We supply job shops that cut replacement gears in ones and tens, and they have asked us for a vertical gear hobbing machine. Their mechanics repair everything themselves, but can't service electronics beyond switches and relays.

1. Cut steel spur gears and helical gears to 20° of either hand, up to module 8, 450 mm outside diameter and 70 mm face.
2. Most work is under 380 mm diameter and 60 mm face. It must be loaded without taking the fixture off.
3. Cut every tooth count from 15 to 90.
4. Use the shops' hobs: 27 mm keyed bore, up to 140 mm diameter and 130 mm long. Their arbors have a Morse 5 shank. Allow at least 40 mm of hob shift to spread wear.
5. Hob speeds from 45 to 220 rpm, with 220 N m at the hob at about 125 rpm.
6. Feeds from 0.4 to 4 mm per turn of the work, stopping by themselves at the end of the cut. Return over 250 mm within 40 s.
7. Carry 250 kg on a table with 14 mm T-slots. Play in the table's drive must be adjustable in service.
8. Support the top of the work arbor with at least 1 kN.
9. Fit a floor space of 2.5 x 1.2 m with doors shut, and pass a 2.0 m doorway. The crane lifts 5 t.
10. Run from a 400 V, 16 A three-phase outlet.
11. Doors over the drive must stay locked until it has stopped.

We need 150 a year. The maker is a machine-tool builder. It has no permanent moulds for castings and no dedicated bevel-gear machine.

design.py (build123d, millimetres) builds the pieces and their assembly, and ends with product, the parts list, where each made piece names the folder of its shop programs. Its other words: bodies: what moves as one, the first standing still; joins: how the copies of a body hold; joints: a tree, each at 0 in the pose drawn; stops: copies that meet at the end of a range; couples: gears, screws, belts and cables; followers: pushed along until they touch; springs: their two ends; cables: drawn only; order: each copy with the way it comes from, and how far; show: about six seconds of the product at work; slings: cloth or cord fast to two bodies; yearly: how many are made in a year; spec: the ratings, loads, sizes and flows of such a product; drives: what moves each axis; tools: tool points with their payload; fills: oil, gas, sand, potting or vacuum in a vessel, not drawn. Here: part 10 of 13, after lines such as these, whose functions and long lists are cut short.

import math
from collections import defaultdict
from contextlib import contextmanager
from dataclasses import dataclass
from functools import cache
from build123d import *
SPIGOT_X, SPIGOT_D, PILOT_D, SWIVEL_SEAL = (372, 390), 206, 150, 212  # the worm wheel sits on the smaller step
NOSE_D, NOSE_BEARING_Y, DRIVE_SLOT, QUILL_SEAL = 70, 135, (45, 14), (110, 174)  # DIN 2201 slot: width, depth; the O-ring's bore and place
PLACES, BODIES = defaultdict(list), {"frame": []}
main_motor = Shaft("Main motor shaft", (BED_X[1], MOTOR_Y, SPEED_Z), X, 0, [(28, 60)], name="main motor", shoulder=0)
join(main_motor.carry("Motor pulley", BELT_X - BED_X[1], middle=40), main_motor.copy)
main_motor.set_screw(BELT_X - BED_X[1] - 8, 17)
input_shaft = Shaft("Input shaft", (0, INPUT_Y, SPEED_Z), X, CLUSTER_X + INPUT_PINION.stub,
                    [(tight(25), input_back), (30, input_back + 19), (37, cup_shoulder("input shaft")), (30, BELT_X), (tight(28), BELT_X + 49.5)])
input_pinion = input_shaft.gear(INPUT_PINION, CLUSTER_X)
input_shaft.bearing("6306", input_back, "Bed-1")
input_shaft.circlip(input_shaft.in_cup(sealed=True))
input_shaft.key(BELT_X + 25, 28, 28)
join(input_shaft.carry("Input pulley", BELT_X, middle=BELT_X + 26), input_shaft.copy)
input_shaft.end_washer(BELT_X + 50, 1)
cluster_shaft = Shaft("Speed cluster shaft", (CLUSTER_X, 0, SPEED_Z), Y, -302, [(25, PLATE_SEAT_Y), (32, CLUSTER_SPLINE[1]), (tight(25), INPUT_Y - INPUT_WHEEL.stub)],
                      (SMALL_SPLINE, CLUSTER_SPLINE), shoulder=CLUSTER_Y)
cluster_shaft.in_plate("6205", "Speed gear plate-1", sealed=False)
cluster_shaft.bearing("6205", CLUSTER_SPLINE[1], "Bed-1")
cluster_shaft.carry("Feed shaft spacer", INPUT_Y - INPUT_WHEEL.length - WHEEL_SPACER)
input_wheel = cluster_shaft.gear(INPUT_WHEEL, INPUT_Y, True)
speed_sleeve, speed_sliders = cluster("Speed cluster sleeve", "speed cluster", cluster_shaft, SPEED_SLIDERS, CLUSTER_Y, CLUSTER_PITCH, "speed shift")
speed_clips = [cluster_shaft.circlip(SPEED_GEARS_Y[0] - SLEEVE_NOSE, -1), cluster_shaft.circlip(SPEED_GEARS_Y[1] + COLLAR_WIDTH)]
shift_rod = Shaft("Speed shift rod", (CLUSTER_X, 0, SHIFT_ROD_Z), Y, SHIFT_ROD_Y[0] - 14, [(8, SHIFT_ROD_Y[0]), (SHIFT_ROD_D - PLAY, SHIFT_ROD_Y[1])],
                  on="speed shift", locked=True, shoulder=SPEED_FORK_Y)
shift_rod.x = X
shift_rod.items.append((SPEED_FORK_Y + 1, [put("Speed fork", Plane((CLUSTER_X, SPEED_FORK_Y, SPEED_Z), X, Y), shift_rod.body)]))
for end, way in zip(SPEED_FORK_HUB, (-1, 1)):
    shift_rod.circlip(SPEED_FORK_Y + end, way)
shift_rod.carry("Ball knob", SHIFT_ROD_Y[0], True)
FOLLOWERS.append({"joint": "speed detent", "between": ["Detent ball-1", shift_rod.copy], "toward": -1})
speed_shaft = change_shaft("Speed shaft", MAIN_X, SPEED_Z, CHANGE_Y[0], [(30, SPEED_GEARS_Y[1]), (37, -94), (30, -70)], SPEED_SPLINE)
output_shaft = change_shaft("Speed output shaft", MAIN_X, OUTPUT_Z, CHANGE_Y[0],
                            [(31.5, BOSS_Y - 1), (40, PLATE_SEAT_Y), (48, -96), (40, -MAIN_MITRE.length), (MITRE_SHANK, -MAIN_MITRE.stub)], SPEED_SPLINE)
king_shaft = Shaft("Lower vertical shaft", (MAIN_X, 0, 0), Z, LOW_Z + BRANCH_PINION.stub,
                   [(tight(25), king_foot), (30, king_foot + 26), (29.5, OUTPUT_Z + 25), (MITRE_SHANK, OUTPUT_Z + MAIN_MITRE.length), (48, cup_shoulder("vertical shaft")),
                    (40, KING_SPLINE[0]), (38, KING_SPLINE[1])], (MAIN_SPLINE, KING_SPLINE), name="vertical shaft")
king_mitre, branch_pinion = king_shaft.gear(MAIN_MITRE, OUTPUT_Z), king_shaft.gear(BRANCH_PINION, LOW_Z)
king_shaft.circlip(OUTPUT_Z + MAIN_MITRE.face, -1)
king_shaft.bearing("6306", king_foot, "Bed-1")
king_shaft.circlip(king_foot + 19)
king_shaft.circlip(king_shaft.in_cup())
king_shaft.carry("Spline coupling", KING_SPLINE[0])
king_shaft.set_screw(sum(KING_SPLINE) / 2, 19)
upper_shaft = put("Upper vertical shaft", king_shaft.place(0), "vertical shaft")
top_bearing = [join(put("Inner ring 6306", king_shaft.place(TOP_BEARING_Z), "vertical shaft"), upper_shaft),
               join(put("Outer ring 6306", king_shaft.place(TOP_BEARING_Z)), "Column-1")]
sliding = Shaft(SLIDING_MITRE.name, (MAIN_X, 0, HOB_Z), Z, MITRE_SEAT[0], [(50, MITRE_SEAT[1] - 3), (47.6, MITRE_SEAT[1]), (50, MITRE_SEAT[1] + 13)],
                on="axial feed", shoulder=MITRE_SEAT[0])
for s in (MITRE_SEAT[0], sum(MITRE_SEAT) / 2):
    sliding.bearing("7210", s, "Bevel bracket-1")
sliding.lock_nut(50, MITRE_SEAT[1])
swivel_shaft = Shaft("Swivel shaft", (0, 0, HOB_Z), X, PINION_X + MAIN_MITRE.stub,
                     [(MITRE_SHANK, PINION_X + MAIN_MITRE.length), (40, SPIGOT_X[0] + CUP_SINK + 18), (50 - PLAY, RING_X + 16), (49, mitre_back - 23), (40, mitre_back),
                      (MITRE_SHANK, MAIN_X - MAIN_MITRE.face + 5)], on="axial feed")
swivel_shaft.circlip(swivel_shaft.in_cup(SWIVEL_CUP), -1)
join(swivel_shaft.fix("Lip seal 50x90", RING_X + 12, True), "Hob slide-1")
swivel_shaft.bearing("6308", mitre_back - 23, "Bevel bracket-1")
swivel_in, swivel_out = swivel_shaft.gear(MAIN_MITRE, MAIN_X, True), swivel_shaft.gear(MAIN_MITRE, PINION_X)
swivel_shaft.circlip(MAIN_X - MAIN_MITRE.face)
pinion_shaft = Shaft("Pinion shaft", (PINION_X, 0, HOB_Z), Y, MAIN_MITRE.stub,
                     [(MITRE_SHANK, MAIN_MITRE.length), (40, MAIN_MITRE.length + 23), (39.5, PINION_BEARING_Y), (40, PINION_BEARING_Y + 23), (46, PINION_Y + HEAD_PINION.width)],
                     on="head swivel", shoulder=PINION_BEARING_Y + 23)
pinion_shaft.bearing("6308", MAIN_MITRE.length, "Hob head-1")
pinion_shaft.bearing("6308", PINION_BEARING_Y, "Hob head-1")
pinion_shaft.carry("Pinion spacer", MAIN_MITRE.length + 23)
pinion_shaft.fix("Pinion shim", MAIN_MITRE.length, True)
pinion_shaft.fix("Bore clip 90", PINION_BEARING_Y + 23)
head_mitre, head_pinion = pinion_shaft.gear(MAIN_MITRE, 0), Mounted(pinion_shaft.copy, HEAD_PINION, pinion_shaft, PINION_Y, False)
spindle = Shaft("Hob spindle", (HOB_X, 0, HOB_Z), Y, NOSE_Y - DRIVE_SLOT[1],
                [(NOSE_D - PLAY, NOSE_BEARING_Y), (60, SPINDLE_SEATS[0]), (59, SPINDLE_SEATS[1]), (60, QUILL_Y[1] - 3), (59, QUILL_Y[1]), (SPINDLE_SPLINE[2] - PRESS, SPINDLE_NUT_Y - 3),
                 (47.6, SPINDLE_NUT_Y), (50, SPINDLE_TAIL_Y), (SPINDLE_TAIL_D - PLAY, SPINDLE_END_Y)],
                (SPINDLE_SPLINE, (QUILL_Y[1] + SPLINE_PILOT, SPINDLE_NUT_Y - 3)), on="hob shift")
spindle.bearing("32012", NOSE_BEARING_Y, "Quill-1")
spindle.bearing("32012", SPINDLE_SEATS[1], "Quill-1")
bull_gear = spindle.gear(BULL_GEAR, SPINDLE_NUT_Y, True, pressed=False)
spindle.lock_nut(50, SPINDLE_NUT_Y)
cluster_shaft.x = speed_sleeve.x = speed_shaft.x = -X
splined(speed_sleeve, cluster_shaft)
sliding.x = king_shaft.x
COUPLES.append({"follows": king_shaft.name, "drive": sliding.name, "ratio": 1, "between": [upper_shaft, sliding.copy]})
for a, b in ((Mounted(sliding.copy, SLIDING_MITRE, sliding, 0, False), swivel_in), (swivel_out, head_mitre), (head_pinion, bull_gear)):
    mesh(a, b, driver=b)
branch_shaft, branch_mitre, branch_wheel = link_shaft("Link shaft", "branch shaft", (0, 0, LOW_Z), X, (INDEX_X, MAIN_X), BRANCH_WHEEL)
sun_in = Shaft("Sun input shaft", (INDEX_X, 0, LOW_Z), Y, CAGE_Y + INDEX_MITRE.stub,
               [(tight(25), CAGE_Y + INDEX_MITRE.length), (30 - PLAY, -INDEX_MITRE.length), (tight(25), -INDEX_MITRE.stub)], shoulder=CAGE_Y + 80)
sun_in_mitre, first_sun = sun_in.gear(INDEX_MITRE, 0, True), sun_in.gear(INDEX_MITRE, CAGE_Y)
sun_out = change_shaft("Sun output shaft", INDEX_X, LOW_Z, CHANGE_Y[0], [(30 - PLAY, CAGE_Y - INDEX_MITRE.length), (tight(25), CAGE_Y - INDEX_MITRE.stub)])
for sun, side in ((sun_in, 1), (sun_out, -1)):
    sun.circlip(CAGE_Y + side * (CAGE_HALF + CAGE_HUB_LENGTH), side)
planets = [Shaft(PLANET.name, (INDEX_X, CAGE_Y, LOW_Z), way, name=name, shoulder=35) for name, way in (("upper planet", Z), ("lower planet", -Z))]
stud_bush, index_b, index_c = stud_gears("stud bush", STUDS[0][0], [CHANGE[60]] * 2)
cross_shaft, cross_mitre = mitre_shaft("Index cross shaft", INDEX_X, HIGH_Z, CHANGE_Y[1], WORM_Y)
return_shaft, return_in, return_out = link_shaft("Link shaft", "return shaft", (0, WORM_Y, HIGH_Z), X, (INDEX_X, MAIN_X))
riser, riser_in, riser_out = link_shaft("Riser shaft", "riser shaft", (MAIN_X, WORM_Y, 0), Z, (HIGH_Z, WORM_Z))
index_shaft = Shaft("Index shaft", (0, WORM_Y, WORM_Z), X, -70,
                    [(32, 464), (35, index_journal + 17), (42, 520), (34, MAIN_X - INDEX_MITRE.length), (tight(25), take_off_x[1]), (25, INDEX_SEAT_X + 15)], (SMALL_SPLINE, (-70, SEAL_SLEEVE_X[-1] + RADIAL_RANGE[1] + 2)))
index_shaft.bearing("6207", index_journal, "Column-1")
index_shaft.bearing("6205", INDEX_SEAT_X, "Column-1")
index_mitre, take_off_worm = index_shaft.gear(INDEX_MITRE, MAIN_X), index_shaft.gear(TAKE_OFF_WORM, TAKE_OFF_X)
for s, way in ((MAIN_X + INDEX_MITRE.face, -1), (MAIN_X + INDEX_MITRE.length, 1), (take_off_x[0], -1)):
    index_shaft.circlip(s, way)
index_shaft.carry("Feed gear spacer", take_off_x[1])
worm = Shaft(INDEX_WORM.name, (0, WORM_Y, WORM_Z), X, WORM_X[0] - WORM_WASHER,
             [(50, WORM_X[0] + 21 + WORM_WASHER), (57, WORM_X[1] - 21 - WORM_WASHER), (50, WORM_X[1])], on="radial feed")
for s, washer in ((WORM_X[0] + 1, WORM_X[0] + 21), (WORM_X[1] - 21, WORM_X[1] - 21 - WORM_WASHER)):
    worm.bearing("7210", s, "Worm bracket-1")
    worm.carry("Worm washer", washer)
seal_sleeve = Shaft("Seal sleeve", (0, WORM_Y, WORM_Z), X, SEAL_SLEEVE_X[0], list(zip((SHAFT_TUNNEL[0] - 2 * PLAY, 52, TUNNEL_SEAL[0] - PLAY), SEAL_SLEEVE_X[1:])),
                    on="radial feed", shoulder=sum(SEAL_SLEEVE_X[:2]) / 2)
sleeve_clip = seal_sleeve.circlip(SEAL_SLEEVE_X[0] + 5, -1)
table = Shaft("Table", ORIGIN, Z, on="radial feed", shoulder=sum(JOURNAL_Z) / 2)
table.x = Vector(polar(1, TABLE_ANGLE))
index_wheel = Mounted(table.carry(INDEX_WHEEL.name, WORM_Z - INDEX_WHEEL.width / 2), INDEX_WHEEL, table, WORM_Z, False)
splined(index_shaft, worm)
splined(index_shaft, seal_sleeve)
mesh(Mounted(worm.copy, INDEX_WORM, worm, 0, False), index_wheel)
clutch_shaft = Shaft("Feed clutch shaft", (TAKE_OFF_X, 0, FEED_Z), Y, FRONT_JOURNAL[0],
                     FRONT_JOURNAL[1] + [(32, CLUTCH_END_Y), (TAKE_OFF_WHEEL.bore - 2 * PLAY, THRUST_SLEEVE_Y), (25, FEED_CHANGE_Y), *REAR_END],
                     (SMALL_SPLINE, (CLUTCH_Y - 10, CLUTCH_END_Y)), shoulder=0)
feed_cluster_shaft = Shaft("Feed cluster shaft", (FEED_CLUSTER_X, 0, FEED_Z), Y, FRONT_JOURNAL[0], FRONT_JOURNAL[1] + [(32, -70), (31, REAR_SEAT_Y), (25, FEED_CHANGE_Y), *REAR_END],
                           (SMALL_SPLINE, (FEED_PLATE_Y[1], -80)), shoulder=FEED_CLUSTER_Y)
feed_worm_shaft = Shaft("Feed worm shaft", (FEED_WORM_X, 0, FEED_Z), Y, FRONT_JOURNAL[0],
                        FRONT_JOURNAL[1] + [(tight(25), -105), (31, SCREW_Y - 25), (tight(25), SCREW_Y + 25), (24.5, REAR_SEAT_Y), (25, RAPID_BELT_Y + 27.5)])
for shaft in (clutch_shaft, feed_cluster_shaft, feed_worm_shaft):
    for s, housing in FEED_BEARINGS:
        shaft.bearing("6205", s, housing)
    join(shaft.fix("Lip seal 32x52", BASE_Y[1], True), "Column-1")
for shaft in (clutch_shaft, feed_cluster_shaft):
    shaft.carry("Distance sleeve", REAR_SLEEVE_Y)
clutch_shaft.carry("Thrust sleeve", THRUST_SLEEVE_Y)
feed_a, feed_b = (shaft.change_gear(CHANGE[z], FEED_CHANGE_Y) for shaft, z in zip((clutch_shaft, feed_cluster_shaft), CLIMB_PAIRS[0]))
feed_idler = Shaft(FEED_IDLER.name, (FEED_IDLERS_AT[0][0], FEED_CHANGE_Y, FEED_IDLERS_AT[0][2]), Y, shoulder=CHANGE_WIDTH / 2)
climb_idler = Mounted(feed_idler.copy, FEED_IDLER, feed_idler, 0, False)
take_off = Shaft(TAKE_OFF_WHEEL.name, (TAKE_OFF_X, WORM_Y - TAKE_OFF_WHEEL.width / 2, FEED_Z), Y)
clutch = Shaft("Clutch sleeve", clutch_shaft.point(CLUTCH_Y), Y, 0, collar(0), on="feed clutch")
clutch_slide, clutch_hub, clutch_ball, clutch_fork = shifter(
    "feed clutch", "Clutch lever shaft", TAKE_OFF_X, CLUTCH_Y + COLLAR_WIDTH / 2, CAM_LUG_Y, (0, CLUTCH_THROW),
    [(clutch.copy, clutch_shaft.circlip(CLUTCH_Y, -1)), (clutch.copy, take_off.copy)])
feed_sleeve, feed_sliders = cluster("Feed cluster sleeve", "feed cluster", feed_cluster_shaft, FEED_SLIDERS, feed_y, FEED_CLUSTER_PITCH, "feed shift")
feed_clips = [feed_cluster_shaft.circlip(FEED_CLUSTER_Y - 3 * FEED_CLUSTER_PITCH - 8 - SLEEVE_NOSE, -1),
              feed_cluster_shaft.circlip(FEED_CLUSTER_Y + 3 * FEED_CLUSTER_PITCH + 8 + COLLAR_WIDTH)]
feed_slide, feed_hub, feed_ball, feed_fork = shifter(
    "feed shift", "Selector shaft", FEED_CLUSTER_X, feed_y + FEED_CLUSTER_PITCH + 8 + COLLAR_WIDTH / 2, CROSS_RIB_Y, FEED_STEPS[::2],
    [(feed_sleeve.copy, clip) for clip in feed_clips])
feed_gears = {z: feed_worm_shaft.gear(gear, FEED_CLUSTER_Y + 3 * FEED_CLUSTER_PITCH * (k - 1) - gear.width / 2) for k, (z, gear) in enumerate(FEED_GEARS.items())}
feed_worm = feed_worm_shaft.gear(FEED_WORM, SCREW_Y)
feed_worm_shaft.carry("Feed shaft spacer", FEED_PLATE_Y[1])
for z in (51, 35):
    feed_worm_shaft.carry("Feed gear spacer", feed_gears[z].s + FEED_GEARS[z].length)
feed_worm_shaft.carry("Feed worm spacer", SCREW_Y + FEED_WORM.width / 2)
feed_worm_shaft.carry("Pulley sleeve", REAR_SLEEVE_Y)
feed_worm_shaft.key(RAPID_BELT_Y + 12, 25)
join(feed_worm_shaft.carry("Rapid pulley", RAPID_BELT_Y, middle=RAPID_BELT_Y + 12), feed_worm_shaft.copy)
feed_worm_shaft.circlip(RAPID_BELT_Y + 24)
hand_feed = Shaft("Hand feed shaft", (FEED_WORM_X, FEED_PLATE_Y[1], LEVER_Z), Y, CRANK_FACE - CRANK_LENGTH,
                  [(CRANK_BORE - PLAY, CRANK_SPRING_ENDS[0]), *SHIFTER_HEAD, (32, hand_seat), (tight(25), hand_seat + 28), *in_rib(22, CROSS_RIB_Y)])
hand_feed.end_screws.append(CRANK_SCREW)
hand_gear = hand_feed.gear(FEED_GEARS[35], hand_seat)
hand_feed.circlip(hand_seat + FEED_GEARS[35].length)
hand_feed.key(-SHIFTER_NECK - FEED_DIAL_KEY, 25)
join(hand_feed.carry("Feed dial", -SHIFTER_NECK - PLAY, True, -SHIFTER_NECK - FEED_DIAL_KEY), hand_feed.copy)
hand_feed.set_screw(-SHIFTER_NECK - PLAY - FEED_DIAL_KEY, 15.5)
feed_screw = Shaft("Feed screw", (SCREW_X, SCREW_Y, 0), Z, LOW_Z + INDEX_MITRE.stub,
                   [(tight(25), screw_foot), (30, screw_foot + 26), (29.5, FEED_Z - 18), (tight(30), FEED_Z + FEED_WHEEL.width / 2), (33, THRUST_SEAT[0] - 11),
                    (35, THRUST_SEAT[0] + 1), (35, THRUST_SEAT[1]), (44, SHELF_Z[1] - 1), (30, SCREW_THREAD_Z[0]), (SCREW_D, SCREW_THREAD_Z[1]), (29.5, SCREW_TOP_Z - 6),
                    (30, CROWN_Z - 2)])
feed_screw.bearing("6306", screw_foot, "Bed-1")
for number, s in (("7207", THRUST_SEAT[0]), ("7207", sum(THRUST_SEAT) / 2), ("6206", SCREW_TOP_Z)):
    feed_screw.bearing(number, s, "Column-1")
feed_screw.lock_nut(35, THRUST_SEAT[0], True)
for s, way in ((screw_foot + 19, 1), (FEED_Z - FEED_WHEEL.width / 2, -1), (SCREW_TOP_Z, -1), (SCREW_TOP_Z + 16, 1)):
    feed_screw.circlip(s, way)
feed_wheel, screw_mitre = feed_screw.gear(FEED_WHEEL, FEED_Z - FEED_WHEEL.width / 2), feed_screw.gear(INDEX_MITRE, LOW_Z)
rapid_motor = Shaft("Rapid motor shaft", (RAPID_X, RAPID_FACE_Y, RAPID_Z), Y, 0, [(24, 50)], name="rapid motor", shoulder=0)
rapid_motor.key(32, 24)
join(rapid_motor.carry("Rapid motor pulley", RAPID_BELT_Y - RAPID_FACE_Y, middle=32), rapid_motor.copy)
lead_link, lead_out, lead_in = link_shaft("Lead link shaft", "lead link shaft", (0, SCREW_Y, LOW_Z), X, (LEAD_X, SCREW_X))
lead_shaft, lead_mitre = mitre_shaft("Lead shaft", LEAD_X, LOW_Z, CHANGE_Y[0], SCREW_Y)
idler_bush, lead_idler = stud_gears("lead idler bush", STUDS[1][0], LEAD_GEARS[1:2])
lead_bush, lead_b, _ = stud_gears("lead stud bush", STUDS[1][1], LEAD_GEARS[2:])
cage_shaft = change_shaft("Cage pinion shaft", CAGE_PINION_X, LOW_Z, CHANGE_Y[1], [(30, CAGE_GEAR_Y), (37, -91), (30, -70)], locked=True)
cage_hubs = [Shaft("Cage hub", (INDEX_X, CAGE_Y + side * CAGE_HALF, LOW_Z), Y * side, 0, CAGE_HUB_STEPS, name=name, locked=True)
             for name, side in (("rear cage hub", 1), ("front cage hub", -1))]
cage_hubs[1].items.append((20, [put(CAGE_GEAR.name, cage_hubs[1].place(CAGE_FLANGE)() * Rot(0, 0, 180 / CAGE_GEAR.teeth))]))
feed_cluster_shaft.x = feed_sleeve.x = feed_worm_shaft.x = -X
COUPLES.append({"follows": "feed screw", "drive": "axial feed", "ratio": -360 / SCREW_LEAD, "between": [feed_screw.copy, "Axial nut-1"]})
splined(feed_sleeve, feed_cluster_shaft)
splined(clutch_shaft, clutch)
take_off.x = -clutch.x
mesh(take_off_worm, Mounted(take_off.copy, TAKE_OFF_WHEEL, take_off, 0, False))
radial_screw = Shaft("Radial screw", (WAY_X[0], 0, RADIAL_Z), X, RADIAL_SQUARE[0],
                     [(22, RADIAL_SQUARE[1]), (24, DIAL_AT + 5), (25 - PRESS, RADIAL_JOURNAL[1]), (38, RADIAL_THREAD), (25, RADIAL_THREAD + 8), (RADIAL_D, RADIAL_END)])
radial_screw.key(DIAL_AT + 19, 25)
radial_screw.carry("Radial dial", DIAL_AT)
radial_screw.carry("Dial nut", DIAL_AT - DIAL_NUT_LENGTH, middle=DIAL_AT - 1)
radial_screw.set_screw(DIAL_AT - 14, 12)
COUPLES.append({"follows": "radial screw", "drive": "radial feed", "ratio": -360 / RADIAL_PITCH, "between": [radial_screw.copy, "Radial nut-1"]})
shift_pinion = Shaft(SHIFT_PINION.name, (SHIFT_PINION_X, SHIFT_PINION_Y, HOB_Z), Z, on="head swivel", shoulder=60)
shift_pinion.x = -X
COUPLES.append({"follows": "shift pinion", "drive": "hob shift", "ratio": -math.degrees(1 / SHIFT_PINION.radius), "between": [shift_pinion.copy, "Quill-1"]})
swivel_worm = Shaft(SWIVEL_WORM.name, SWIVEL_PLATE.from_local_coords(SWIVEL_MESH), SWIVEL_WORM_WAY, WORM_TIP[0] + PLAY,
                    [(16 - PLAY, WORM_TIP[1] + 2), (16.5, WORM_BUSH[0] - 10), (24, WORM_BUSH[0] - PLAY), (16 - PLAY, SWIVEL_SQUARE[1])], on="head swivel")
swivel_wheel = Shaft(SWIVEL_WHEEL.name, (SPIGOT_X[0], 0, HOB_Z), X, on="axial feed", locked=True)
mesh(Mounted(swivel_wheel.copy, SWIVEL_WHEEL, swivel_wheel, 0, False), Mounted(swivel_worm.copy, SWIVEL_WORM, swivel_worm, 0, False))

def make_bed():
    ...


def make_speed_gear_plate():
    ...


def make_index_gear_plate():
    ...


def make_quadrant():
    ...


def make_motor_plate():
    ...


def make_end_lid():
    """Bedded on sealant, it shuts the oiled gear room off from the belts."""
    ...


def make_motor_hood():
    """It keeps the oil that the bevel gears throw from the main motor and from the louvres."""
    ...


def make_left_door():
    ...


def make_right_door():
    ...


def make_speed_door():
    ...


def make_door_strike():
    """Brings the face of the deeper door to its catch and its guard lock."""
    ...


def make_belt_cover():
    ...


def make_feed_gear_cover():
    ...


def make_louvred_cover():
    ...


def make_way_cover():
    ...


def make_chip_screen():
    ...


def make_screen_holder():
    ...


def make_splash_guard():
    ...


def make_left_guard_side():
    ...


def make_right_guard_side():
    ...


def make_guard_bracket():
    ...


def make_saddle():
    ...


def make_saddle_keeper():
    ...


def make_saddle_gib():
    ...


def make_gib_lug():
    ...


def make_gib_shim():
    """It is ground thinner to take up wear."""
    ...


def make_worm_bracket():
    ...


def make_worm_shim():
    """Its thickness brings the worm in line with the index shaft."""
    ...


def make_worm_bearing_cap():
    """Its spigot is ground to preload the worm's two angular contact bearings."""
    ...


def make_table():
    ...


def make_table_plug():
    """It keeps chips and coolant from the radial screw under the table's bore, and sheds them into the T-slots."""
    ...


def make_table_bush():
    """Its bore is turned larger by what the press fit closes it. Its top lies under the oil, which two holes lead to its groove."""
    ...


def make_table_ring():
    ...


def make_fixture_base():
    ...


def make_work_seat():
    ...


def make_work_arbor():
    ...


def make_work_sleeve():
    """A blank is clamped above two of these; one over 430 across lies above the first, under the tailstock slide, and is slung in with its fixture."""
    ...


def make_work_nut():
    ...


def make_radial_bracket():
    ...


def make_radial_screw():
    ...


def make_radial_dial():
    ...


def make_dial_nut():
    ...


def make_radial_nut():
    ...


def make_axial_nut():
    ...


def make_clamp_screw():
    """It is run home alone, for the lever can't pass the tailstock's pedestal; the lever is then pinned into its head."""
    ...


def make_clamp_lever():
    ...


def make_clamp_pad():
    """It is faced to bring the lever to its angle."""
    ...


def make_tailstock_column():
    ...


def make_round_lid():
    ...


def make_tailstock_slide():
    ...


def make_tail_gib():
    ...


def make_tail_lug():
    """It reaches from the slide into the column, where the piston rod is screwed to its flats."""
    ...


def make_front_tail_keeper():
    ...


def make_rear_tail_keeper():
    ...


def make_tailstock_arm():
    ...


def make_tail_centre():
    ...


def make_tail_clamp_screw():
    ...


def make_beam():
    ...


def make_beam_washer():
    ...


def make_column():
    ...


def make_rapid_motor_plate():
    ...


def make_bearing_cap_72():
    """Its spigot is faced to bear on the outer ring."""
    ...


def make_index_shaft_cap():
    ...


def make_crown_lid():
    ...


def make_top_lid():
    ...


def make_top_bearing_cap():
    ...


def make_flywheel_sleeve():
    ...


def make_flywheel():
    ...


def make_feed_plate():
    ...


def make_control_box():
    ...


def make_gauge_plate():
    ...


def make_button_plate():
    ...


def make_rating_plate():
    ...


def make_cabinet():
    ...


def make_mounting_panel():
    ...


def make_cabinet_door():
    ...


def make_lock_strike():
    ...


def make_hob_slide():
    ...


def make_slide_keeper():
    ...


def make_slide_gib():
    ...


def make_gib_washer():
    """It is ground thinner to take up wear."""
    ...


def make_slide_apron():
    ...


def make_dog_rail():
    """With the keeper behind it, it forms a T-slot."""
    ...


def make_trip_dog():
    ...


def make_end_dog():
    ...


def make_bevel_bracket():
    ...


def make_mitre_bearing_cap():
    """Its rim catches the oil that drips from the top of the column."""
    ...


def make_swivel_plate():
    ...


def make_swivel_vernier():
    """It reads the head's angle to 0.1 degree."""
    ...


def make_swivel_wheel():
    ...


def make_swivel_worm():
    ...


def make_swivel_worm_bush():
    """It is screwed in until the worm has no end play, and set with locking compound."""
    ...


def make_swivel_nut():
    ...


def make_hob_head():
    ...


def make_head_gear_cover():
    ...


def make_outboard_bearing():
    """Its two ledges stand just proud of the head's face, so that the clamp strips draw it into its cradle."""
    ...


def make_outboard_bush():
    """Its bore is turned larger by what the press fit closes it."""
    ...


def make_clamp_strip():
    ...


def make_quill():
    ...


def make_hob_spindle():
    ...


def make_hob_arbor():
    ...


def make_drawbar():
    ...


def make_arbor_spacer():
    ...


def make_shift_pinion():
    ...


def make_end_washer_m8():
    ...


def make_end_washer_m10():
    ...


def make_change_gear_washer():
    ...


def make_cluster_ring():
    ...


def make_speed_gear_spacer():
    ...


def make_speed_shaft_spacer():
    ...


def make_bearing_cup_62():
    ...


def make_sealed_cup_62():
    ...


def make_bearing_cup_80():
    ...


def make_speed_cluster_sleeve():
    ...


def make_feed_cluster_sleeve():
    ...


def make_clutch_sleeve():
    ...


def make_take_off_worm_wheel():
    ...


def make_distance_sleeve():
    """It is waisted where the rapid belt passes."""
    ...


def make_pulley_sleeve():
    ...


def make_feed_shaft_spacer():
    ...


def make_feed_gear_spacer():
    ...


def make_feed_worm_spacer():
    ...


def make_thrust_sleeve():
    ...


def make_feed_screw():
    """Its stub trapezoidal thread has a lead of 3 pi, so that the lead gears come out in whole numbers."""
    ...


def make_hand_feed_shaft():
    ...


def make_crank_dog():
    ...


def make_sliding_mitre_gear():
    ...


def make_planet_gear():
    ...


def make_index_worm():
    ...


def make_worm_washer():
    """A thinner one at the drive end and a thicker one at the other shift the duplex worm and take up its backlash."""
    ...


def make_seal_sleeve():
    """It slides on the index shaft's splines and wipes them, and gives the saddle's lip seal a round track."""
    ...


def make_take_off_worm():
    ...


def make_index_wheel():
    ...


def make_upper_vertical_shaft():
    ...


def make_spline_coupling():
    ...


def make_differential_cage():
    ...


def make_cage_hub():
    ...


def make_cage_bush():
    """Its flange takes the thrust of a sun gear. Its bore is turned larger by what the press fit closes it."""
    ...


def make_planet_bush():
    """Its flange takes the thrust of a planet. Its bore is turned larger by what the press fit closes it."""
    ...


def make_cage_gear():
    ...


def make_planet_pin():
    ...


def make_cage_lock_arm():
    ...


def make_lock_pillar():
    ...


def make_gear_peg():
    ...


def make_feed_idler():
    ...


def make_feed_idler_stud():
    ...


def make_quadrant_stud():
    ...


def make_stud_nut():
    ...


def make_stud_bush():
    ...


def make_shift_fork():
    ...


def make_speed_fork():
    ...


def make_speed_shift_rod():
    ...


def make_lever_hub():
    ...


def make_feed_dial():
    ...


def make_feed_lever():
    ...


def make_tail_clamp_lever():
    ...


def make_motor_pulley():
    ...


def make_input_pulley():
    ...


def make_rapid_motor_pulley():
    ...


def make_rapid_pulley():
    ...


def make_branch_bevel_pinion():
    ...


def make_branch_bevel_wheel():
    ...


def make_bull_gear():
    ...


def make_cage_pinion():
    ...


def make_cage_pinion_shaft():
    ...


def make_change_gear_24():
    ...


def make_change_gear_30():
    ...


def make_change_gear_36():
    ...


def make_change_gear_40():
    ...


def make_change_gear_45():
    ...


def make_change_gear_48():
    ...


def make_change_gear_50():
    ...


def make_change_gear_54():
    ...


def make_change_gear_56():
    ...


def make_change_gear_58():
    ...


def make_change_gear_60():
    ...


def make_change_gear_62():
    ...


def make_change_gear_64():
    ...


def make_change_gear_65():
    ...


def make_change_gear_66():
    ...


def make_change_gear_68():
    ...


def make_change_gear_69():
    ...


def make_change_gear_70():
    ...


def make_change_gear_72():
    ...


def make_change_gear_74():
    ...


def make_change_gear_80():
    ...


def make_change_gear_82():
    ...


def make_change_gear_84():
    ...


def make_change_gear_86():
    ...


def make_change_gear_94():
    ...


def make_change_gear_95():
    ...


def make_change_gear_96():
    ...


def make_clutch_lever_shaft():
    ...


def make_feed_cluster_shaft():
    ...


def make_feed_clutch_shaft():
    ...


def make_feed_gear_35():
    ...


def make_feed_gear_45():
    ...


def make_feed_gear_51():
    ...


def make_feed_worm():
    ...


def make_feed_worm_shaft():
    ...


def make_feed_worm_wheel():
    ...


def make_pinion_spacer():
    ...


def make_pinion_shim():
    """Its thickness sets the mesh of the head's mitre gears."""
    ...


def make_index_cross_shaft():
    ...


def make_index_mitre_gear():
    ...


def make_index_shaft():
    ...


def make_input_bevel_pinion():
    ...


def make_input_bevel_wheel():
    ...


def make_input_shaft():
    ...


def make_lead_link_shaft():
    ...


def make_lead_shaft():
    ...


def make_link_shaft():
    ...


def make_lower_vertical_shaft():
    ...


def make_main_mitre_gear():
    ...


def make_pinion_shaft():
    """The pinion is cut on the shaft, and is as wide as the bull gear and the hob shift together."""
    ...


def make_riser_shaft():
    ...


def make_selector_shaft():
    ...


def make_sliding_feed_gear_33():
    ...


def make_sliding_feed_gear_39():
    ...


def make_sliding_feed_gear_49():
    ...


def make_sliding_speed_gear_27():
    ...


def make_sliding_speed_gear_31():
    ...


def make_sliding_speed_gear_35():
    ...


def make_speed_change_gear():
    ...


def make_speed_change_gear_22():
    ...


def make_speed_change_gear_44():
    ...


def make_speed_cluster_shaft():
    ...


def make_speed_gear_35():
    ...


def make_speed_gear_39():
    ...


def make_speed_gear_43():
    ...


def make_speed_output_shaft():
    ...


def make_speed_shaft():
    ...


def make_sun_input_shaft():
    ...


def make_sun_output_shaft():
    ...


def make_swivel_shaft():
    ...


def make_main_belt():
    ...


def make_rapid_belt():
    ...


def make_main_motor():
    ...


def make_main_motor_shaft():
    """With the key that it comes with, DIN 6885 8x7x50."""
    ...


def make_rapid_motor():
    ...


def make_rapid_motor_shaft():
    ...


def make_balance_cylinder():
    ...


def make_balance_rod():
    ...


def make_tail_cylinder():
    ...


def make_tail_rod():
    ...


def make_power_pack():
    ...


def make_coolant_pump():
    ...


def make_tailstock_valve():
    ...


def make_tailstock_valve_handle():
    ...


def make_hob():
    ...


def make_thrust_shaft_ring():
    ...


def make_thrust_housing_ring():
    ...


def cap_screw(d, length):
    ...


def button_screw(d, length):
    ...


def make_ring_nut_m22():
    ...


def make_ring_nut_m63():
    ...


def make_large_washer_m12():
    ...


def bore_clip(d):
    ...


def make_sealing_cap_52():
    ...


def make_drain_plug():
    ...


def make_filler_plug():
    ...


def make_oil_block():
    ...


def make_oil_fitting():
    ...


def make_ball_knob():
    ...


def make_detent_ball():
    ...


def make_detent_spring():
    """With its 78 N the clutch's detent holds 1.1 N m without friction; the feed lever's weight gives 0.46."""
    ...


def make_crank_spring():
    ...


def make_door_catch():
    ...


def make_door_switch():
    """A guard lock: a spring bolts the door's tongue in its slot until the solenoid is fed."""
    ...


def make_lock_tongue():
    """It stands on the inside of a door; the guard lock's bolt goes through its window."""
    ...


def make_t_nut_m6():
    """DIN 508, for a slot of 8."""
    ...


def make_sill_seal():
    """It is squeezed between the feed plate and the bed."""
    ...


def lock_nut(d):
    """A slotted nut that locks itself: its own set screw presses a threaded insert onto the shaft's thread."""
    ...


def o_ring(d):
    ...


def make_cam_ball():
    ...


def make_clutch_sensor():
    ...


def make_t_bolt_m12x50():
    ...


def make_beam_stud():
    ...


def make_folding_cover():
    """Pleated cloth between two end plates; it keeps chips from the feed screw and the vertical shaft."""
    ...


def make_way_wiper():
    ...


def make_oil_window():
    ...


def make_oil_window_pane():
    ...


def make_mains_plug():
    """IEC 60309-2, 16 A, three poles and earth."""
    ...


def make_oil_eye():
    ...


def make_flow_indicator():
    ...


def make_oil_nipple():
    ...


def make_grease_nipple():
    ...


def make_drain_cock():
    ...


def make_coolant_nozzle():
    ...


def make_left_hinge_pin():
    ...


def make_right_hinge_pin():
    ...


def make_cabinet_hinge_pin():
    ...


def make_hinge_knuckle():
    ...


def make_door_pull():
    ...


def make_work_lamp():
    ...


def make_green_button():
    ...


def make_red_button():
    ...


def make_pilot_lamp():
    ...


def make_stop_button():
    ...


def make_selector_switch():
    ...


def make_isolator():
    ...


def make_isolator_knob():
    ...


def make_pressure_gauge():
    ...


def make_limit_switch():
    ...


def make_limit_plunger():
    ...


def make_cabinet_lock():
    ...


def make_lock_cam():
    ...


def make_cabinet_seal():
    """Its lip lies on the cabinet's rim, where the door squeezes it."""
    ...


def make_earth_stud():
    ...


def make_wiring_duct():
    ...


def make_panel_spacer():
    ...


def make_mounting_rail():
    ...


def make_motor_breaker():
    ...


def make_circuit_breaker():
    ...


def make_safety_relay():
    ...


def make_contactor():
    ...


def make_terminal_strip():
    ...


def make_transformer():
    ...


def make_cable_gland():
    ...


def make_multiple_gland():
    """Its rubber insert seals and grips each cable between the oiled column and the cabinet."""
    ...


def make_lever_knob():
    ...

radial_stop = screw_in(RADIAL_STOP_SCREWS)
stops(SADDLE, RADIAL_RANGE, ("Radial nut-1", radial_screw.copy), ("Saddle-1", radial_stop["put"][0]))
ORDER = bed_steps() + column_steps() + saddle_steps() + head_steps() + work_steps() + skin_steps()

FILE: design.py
def placed(name, piece):
    return [Compound.cast(piece.wrapped.Moved((place() if callable(place) else place).wrapped)) for place in PLACES[name]]


if __name__ == "__main__":
    assembly = Compound(children=[
        *placed("Arbor spacer", make_arbor_spacer()),  # Arbor spacer
        *placed("Axial nut", make_axial_nut()),  # Axial nut
        *placed("Beam", make_beam()),  # Beam
        *placed("Beam washer", make_beam_washer()),  # Beam washer
        *placed("Bearing cap 72", make_bearing_cap_72()),  # Bearing cap 72
        *placed("Bearing cup 62", make_bearing_cup_62()),  # Bearing cup 62
        *placed("Bearing cup 80", make_bearing_cup_80()),  # Bearing cup 80
        *placed("Bed", make_bed()),  # Bed
        *placed("Belt cover", make_belt_cover()),  # Belt cover
        *placed("Bevel bracket", make_bevel_bracket()),  # Bevel bracket
        *placed("Branch bevel pinion", make_branch_bevel_pinion()),  # Branch bevel pinion
        *placed("Branch bevel wheel", make_branch_bevel_wheel()),  # Branch bevel wheel
        *placed("Bull gear", make_bull_gear()),  # Bull gear
        *placed("Button plate", make_button_plate()),  # Button plate
        *placed("Cabinet", make_cabinet()),  # Cabinet
        *placed("Cabinet door", make_cabinet_door()),  # Cabinet door
        *placed("Cage bush", make_cage_bush()),  # Cage bush
        *placed("Cage gear", make_cage_gear()),  # Cage gear
        *placed("Cage hub", make_cage_hub()),  # Cage hub
        *placed("Cage lock arm", make_cage_lock_arm()),  # Cage lock arm
        *placed("Cage pinion", make_cage_pinion()),  # Cage pinion
        *placed("Cage pinion shaft", make_cage_pinion_shaft()),  # Cage pinion shaft
        *placed("Change gear 24", make_change_gear_24()),  # Change gear 24
        *placed("Change gear 30", make_change_gear_30()),  # Change gear 30
        *placed("Change gear 36", make_change_gear_36()),  # Change gear 36
        *placed("Change gear 40", make_change_gear_40()),  # Change gear 40
        *placed("Change gear 45", make_change_gear_45()),  # Change gear 45
        *placed("Change gear 48", make_change_gear_48()),  # Change gear 48
        *placed("Change gear 50", make_change_gear_50()),  # Change gear 50
        *placed("Change gear 54", make_change_gear_54()),  # Change gear 54
        *placed("Change gear 56", make_change_gear_56()),  # Change gear 56
        *placed("Change gear 58", make_change_gear_58()),  # Change gear 58
        *placed("Change gear 60", make_change_gear_60()),  # Change gear 60
        *placed("Change gear 62", make_change_gear_62()),  # Change gear 62
        *placed("Change gear 64", make_change_gear_64()),  # Change gear 64
        *placed("Change gear 65", make_change_gear_65()),  # Change gear 65
        *placed("Change gear 66", make_change_gear_66()),  # Change gear 66
        *placed("Change gear 68", make_change_gear_68()),  # Change gear 68
        *placed("Change gear 69", make_change_gear_69()),  # Change gear 69
        *placed("Change gear 70", make_change_gear_70()),  # Change gear 70
        *placed("Change gear 72", make_change_gear_72()),  # Change gear 72
        *placed("Change gear 74", make_change_gear_74()),  # Change gear 74
        *placed("Change gear 80", make_change_gear_80()),  # Change gear 80
        *placed("Change gear 82", make_change_gear_82()),  # Change gear 82
        *placed("Change gear 84", make_change_gear_84()),  # Change gear 84
        *placed("Change gear 86", make_change_gear_86()),  # Change gear 86
        *placed("Change gear 94", make_change_gear_94()),  # Change gear 94
        *placed("Change gear 95", make_change_gear_95()),  # Change gear 95
        *placed("Change gear 96", make_change_gear_96()),  # Change gear 96
        *placed("Change gear washer", make_change_gear_washer()),  # Change gear washer
        *placed("Chip screen", make_chip_screen()),  # Chip screen
        *placed("Clamp lever", make_clamp_lever()),  # Clamp lever
        *placed("Clamp pad", make_clamp_pad()),  # Clamp pad
        *placed("Clamp screw", make_clamp_screw()),  # Clamp screw
        *placed("Clamp strip", make_clamp_strip()),  # Clamp strip
        *placed("Cluster ring", make_cluster_ring()),  # Cluster ring
        *placed("Clutch lever shaft", make_clutch_lever_shaft()),  # Clutch lever shaft
        *placed("Clutch sleeve", make_clutch_sleeve()),  # Clutch sleeve
        *placed("Column", make_column()),  # Column
        *placed("Control box", make_control_box()),  # Control box
        *placed("Crank dog", make_crank_dog()),  # Crank dog
        *placed("Crank spring", make_crank_spring()),  # Crank spring
        *placed("Crown lid", make_crown_lid()),  # Crown lid
        *placed("Detent spring", make_detent_spring()),  # Detent spring
        *placed("Dial nut", make_dial_nut()),  # Dial nut
        *placed("Differential cage", make_differential_cage()),  # Differential cage
        *placed("Distance sleeve", make_distance_sleeve()),  # Distance sleeve
        *placed("Dog rail", make_dog_rail()),  # Dog rail
        *placed("Door strike", make_door_strike()),  # Door strike
        *placed("Drawbar", make_drawbar()),  # Drawbar
        *placed("End dog", make_end_dog()),  # End dog
        *placed("End lid", make_end_lid()),  # End lid
        *placed("End washer M8", make_end_washer_m8()),  # End washer M8
        *placed("End washer M10", make_end_washer_m10()),  # End washer M10
        *placed("Feed cluster shaft", make_feed_cluster_shaft()),  # Feed cluster shaft
        *placed("Feed cluster sleeve", make_feed_cluster_sleeve()),  # Feed cluster sleeve
        *placed("Feed clutch shaft", make_feed_clutch_shaft()),  # Feed clutch shaft
        *placed("Feed dial", make_feed_dial()),  # Feed dial
        *placed("Feed gear 35", make_feed_gear_35()),  # Feed gear 35
        *placed("Feed gear 45", make_feed_gear_45()),  # Feed gear 45
        *placed("Feed gear 51", make_feed_gear_51()),  # Feed gear 51
        *placed("Feed gear cover", make_feed_gear_cover()),  # Feed gear cover
        *placed("Feed gear spacer", make_feed_gear_spacer()),  # Feed gear spacer
        *placed("Feed idler", make_feed_idler()),  # Feed idler
        *placed("Feed idler stud", make_feed_idler_stud()),  # Feed idler stud
        *placed("Feed lever", make_feed_lever()),  # Feed lever
        *placed("Feed plate", make_feed_plate()),  # Feed plate
        *placed("Feed screw", make_feed_screw()),  # Feed screw
        *placed("Feed shaft spacer", make_feed_shaft_spacer()),  # Feed shaft spacer
        *placed("Feed worm", make_feed_worm()),  # Feed worm
        *placed("Feed worm shaft", make_feed_worm_shaft()),  # Feed worm shaft
        *placed("Feed worm spacer", make_feed_worm_spacer()),  # Feed worm spacer
        *placed("Feed worm wheel", make_feed_worm_wheel()),  # Feed worm wheel
        *placed("Fixture base", make_fixture_base()),  # Fixture base
        *placed("Flywheel", make_flywheel()),  # Flywheel
        *placed("Flywheel sleeve", make_flywheel_sleeve()),  # Flywheel sleeve
        *placed("Front tail keeper", make_front_tail_keeper()),  # Front tail keeper
        *placed("Gauge plate", make_gauge_plate()),  # Gauge plate
        *placed("Gear peg", make_gear_peg()),  # Gear peg
        *placed("Gib lug", make_gib_lug()),  # Gib lug
        *placed("Gib shim", make_gib_shim()),  # Gib shim
        *placed("Gib washer", make_gib_washer()),  # Gib washer
        *placed("Guard bracket", make_guard_bracket()),  # Guard bracket
        *placed("Hand feed shaft", make_hand_feed_shaft()),  # Hand feed shaft
        *placed("Head gear cover", make_head_gear_cover()),  # Head gear cover
        *placed("Hob arbor", make_hob_arbor()),  # Hob arbor
        *placed("Hob head", make_hob_head()),  # Hob head
        *placed("Hob slide", make_hob_slide()),  # Hob slide
        *placed("Hob spindle", make_hob_spindle()),  # Hob spindle
        *placed("Index cross shaft", make_index_cross_shaft()),  # Index cross shaft
        *placed("Index gear plate", make_index_gear_plate()),  # Index gear plate
        *placed("Index mitre gear", make_index_mitre_gear()),  # Index mitre gear
        *placed("Index shaft", make_index_shaft()),  # Index shaft
        *placed("Index shaft cap", make_index_shaft_cap()),  # Index shaft cap

        *placed("Index wheel", make_index_wheel()),  # Index wheel
        *placed("Index worm", make_index_worm()),  # Index worm
        *placed("Input bevel pinion", make_input_bevel_pinion()),  # Input bevel pinion
        *placed("Input bevel wheel", make_input_bevel_wheel()),  # Input bevel wheel
        *placed("Input pulley", make_input_pulley()),  # Input pulley
        *placed("Input shaft", make_input_shaft()),  # Input shaft
        *placed("Lead link shaft", make_lead_link_shaft()),  # Lead link shaft
        *placed("Lead shaft", make_lead_shaft()),  # Lead shaft
        *placed("Left door", make_left_door()),  # Left door
        *placed("Left guard side", make_left_guard_side()),  # Left guard side
        *placed("Lever hub", make_lever_hub()),  # Lever hub
        *placed("Link shaft", make_link_shaft()),  # Link shaft
        *placed("Lock pillar", make_lock_pillar()),  # Lock pillar
        *placed("Lock strike", make_lock_strike()),  # Lock strike
        *placed("Louvred cover", make_louvred_cover()),  # Louvred cover
        *placed("Lower vertical shaft", make_lower_vertical_shaft()),  # Lower vertical shaft
        *placed("Main mitre gear", make_main_mitre_gear()),  # Main mitre gear
        *placed("Mitre bearing cap", make_mitre_bearing_cap()),  # Mitre bearing cap
        *placed("Motor hood", make_motor_hood()),  # Motor hood
        *placed("Motor plate", make_motor_plate()),  # Motor plate
        *placed("Motor pulley", make_motor_pulley()),  # Motor pulley
        *placed("Mounting panel", make_mounting_panel()),  # Mounting panel
        *placed("Outboard bearing", make_outboard_bearing()),  # Outboard bearing
        *placed("Outboard bush", make_outboard_bush()),  # Outboard bush
        *placed("Pinion shaft", make_pinion_shaft()),  # Pinion shaft
        *placed("Pinion shim", make_pinion_shim()),  # Pinion shim
        *placed("Pinion spacer", make_pinion_spacer()),  # Pinion spacer
        *placed("Planet bush", make_planet_bush()),  # Planet bush
        *placed("Planet gear", make_planet_gear()),  # Planet gear
        *placed("Planet pin", make_planet_pin()),  # Planet pin
        *placed("Pulley sleeve", make_pulley_sleeve()),  # Pulley sleeve
        *placed("Quadrant", make_quadrant()),  # Quadrant
        *placed("Quadrant stud", make_quadrant_stud()),  # Quadrant stud
        *placed("Quill", make_quill()),  # Quill
        *placed("Radial bracket", make_radial_bracket()),  # Radial bracket
        *placed("Radial dial", make_radial_dial()),  # Radial dial
        *placed("Radial nut", make_radial_nut()),  # Radial nut
        *placed("Radial screw", make_radial_screw()),  # Radial screw
        *placed("Rapid motor plate", make_rapid_motor_plate()),  # Rapid motor plate
        *placed("Rapid motor pulley", make_rapid_motor_pulley()),  # Rapid motor pulley
        *placed("Rapid pulley", make_rapid_pulley()),  # Rapid pulley
        *placed("Rating plate", make_rating_plate()),  # Rating plate
        *placed("Rear tail keeper", make_rear_tail_keeper()),  # Rear tail keeper
        *placed("Right door", make_right_door()),  # Right door
        *placed("Right guard side", make_right_guard_side()),  # Right guard side
        *placed("Riser shaft", make_riser_shaft()),  # Riser shaft
        *placed("Round lid", make_round_lid()),  # Round lid
        *placed("Saddle", make_saddle()),  # Saddle
        *placed("Saddle gib", make_saddle_gib()),  # Saddle gib
        *placed("Saddle keeper", make_saddle_keeper()),  # Saddle keeper
        *placed("Screen holder", make_screen_holder()),  # Screen holder
        *placed("Seal sleeve", make_seal_sleeve()),  # Seal sleeve
        *placed("Sealed cup 62", make_sealed_cup_62()),  # Sealed cup 62
        *placed("Selector shaft", make_selector_shaft()),  # Selector shaft
        *placed("Shift fork", make_shift_fork()),  # Shift fork
        *placed("Shift pinion", make_shift_pinion()),  # Shift pinion
        *placed("Slide apron", make_slide_apron()),  # Slide apron
        *placed("Slide gib", make_slide_gib()),  # Slide gib
        *placed("Slide keeper", make_slide_keeper()),  # Slide keeper
        *placed("Sliding feed gear 33", make_sliding_feed_gear_33()),  # Sliding feed gear 33
        *placed("Sliding feed gear 39", make_sliding_feed_gear_39()),  # Sliding feed gear 39
        *placed("Sliding feed gear 49", make_sliding_feed_gear_49()),  # Sliding feed gear 49
        *placed("Sliding mitre gear", make_sliding_mitre_gear()),  # Sliding mitre gear
        *placed("Sliding speed gear 27", make_sliding_speed_gear_27()),  # Sliding speed gear 27
        *placed("Sliding speed gear 31", make_sliding_speed_gear_31()),  # Sliding speed gear 31
        *placed("Sliding speed gear 35", make_sliding_speed_gear_35()),  # Sliding speed gear 35
        *placed("Speed change gear", make_speed_change_gear()),  # Speed change gear
        *placed("Speed change gear 22", make_speed_change_gear_22()),  # Speed change gear 22
        *placed("Speed change gear 44", make_speed_change_gear_44()),  # Speed change gear 44
        *placed("Speed cluster shaft", make_speed_cluster_shaft()),  # Speed cluster shaft
        *placed("Speed cluster sleeve", make_speed_cluster_sleeve()),  # Speed cluster sleeve
        *placed("Speed door", make_speed_door()),  # Speed door
        *placed("Speed fork", make_speed_fork()),  # Speed fork
        *placed("Speed gear 35", make_speed_gear_35()),  # Speed gear 35
        *placed("Speed gear 39", make_speed_gear_39()),  # Speed gear 39
        *placed("Speed gear 43", make_speed_gear_43()),  # Speed gear 43
        *placed("Speed gear plate", make_speed_gear_plate()),  # Speed gear plate
        *placed("Speed gear spacer", make_speed_gear_spacer()),  # Speed gear spacer
        *placed("Speed output shaft", make_speed_output_shaft()),  # Speed output shaft
        *placed("Speed shaft", make_speed_shaft()),  # Speed shaft
        *placed("Speed shaft spacer", make_speed_shaft_spacer()),  # Speed shaft spacer
        *placed("Speed shift rod", make_speed_shift_rod()),  # Speed shift rod
        *placed("Splash guard", make_splash_guard()),  # Splash guard
        *placed("Spline coupling", make_spline_coupling()),  # Spline coupling
        *placed("Stud bush", make_stud_bush()),  # Stud bush
        *placed("Stud nut", make_stud_nut()),  # Stud nut
        *placed("Sun input shaft", make_sun_input_shaft()),  # Sun input shaft
        *placed("Sun output shaft", make_sun_output_shaft()),  # Sun output shaft
        *placed("Swivel nut", make_swivel_nut()),  # Swivel nut
        *placed("Swivel plate", make_swivel_plate()),  # Swivel plate
        *placed("Swivel shaft", make_swivel_shaft()),  # Swivel shaft
        *placed("Swivel vernier", make_swivel_vernier()),  # Swivel vernier
        *placed("Swivel wheel", make_swivel_wheel()),  # Swivel wheel
        *placed("Swivel worm", make_swivel_worm()),  # Swivel worm
        *placed("Swivel worm bush", make_swivel_worm_bush()),  # Swivel worm bush
        *placed("Table", make_table()),  # Table
        *placed("Table bush", make_table_bush()),  # Table bush
        *placed("Table plug", make_table_plug()),  # Table plug
        *placed("Table ring", make_table_ring()),  # Table ring
        *placed("Tail centre", make_tail_centre()),  # Tail centre
        *placed("Tail clamp lever", make_tail_clamp_lever()),  # Tail clamp lever
        *placed("Tail clamp screw", make_tail_clamp_screw()),  # Tail clamp screw
        *placed("Tail gib", make_tail_gib()),  # Tail gib
        *placed("Tail lug", make_tail_lug()),  # Tail lug
        *placed("Tailstock arm", make_tailstock_arm()),  # Tailstock arm
        *placed("Tailstock column", make_tailstock_column()),  # Tailstock column
        *placed("Tailstock slide", make_tailstock_slide()),  # Tailstock slide
        *placed("Take-off worm", make_take_off_worm()),  # Take-off worm
        *placed("Take-off worm wheel", make_take_off_worm_wheel()),  # Take-off worm wheel
        *placed("Thrust sleeve", make_thrust_sleeve()),  # Thrust sleeve
        *placed("Top bearing cap", make_top_bearing_cap()),  # Top bearing cap
        *placed("Top lid", make_top_lid()),  # Top lid
        *placed("Trip dog", make_trip_dog()),  # Trip dog
        *placed("Upper vertical shaft", make_upper_vertical_shaft()),  # Upper vertical shaft
        *placed("Way cover", make_way_cover()),  # Way cover
        *placed("Work arbor", make_work_arbor()),  # Work arbor
        *placed("Work nut", make_work_nut()),  # Work nut
        *placed("Work seat", make_work_seat()),  # Work seat
        *placed("Work sleeve", make_work_sleeve()),  # Work sleeve
        *placed("Worm bearing cap", make_worm_bearing_cap()),  # Worm bearing cap
        *placed("Worm bracket", make_worm_bracket()),  # Worm bracket
        *placed("Worm shim", make_worm_shim()),  # Worm shim
        *placed("Worm washer", make_worm_washer()),  # Worm washer
        *placed("Balance cylinder", make_balance_cylinder()),  # Balance cylinder
        *placed("Balance rod", make_balance_rod()),  # Balance rod
        *placed("Ball knob", make_ball_knob()),  # Ball knob
        *placed("Beam stud", make_beam_stud()),  # Beam stud
        *placed("Cabinet hinge pin", make_cabinet_hinge_pin()),  # Cabinet hinge pin
        *placed("Cabinet lock", make_cabinet_lock()),  # Cabinet lock
        *placed("Cabinet seal", make_cabinet_seal()),  # Cabinet seal
        *placed("Cable gland", make_cable_gland()),  # Cable gland
        *placed("Multiple gland", make_multiple_gland()),  # Multiple gland
        *placed("Cam ball", make_cam_ball()),  # Cam ball
        *placed("Circuit breaker", make_circuit_breaker()),  # Circuit breaker
        *placed("Clutch sensor", make_clutch_sensor()),  # Clutch sensor
        *placed("Contactor", make_contactor()),  # Contactor
        *placed("Coolant nozzle", make_coolant_nozzle()),  # Coolant nozzle
        *placed("Coolant pump", make_coolant_pump()),  # Coolant pump
        *placed("Detent ball", make_detent_ball()),  # Detent ball
        *placed("Door catch", make_door_catch()),  # Door catch
        *placed("Door pull", make_door_pull()),  # Door pull
        *placed("Door switch", make_door_switch()),  # Door switch
        *placed("Drain cock", make_drain_cock()),  # Drain cock
        *placed("Drain plug", make_drain_plug()),  # Drain plug
        *placed("Earth stud", make_earth_stud()),  # Earth stud
        *placed("Filler plug", make_filler_plug()),  # Filler plug
        *placed("Flow indicator", make_flow_indicator()),  # Flow indicator
        *placed("Folding cover", make_folding_cover()),  # Folding cover
        *placed("Green button", make_green_button()),  # Green button
        *placed("Hinge knuckle", make_hinge_knuckle()),  # Hinge knuckle
        *placed("Hob", make_hob()),  # Hob
        *placed("Isolator", make_isolator()),  # Isolator
        *placed("Isolator knob", make_isolator_knob()),  # Isolator knob
        *placed("Large washer M12", make_large_washer_m12()),  # Large washer M12
        *placed("Left hinge pin", make_left_hinge_pin()),  # Left hinge pin
        *placed("Lever knob", make_lever_knob()),  # Lever knob
        *placed("Limit plunger", make_limit_plunger()),  # Limit plunger
        *placed("Limit switch", make_limit_switch()),  # Limit switch
        *placed("Lock cam", make_lock_cam()),  # Lock cam
        *placed("Lock nut KMK7", lock_nut(35)),  # Lock nut KMK7
        *placed("Lock nut KMK10", lock_nut(50)),  # Lock nut KMK10
        *placed("Lock tongue", make_lock_tongue()),  # Lock tongue
        *placed("Main belt", make_main_belt()),  # Main belt
        *placed("Main motor", make_main_motor()),  # Main motor
        *placed("Main motor shaft", make_main_motor_shaft()),  # Main motor shaft
        *placed("Mains plug", make_mains_plug()),  # Mains plug
        *placed("Motor breaker", make_motor_breaker()),  # Motor breaker
        *placed("Mounting rail", make_mounting_rail()),  # Mounting rail
        *placed("O-ring 110", o_ring(QUILL_SEAL[0])),  # O-ring 110
        *placed("O-ring 212", o_ring(SWIVEL_SEAL)),  # O-ring 212
        *placed("Oil block", make_oil_block()),  # Oil block
        *placed("Oil eye", make_oil_eye()),  # Oil eye
        *placed("Oil fitting", make_oil_fitting()),  # Oil fitting
        *placed("Oil nipple", make_oil_nipple()),  # Oil nipple
        *placed("Grease nipple", make_grease_nipple()),  # Grease nipple
        *placed("Oil window", make_oil_window()),  # Oil window
        *placed("Oil window pane", make_oil_window_pane()),  # Oil window pane
        *placed("Panel spacer", make_panel_spacer()),  # Panel spacer
        *placed("Pilot lamp", make_pilot_lamp()),  # Pilot lamp
        *placed("Power pack", make_power_pack()),  # Power pack
        *placed("Pressure gauge", make_pressure_gauge()),  # Pressure gauge
        *placed("Rapid belt", make_rapid_belt()),  # Rapid belt
        *placed("Rapid motor", make_rapid_motor()),  # Rapid motor
        *placed("Rapid motor shaft", make_rapid_motor_shaft()),  # Rapid motor shaft
        *placed("Red button", make_red_button()),  # Red button
        *placed("Right hinge pin", make_right_hinge_pin()),  # Right hinge pin
        *placed("Ring nut M22", make_ring_nut_m22()),  # Ring nut M22
        *placed("Ring nut M63", make_ring_nut_m63()),  # Ring nut M63
        *placed("Safety relay", make_safety_relay()),  # Safety relay
        *placed("Sealing cap 52", make_sealing_cap_52()),  # Sealing cap 52
        *placed("Selector switch", make_selector_switch()),  # Selector switch
        *placed("Sill seal", make_sill_seal()),  # Sill seal
        *placed("Stop button", make_stop_button()),  # Stop button
        *placed("T-bolt M12x50", make_t_bolt_m12x50()),  # T-bolt M12x50
        *placed("T-nut M6", make_t_nut_m6()),  # T-nut M6
        *placed("Tail cylinder", make_tail_cylinder()),  # Tail cylinder
        *placed("Tail rod", make_tail_rod()),  # Tail rod
        *placed("Tailstock valve", make_tailstock_valve()),  # Tailstock valve
        *placed("Tailstock valve handle", make_tailstock_valve_handle()),  # Tailstock valve handle
        *placed("Terminal strip", make_terminal_strip()),  # Terminal strip
        *placed("Thrust housing ring", make_thrust_housing_ring()),  # Thrust housing ring
        *placed("Thrust shaft ring", make_thrust_shaft_ring()),  # Thrust shaft ring
        *placed("Transformer", make_transformer()),  # Transformer
        *placed("Way wiper", make_way_wiper()),  # Way wiper
        *placed("Wiring duct", make_wiring_duct()),  # Wiring duct
        *placed("Work lamp", make_work_lamp()),  # Work lamp
        *placed("Bore clip 52", bore_clip(52)),  # Bore clip 52
        *placed("Bore clip 62", bore_clip(62)),  # Bore clip 62
        *placed("Bore clip 72", bore_clip(72)),  # Bore clip 72
        *placed("Bore clip 80", bore_clip(80)),  # Bore clip 80
        *placed("Bore clip 90", bore_clip(90)),  # Bore clip 90
        *placed("Button screw M5x8", button_screw(5, 8)),  # Button screw M5x8
        *placed("Button screw M5x16", button_screw(5, 16)),  # Button screw M5x16
        *placed("Button screw M6x12", button_screw(6, 12)),  # Button screw M6x12
        *placed("Cap screw M4x25", cap_screw(4, 25)),  # Cap screw M4x25
        *placed("Cap screw M6x16", cap_screw(6, 16)),  # Cap screw M6x16
        *placed("Cap screw M6x25", cap_screw(6, 25)),  # Cap screw M6x25
        *placed("Cap screw M8x20", cap_screw(8, 20)),  # Cap screw M8x20
        *placed("Cap screw M8x25", cap_screw(8, 25)),  # Cap screw M8x25
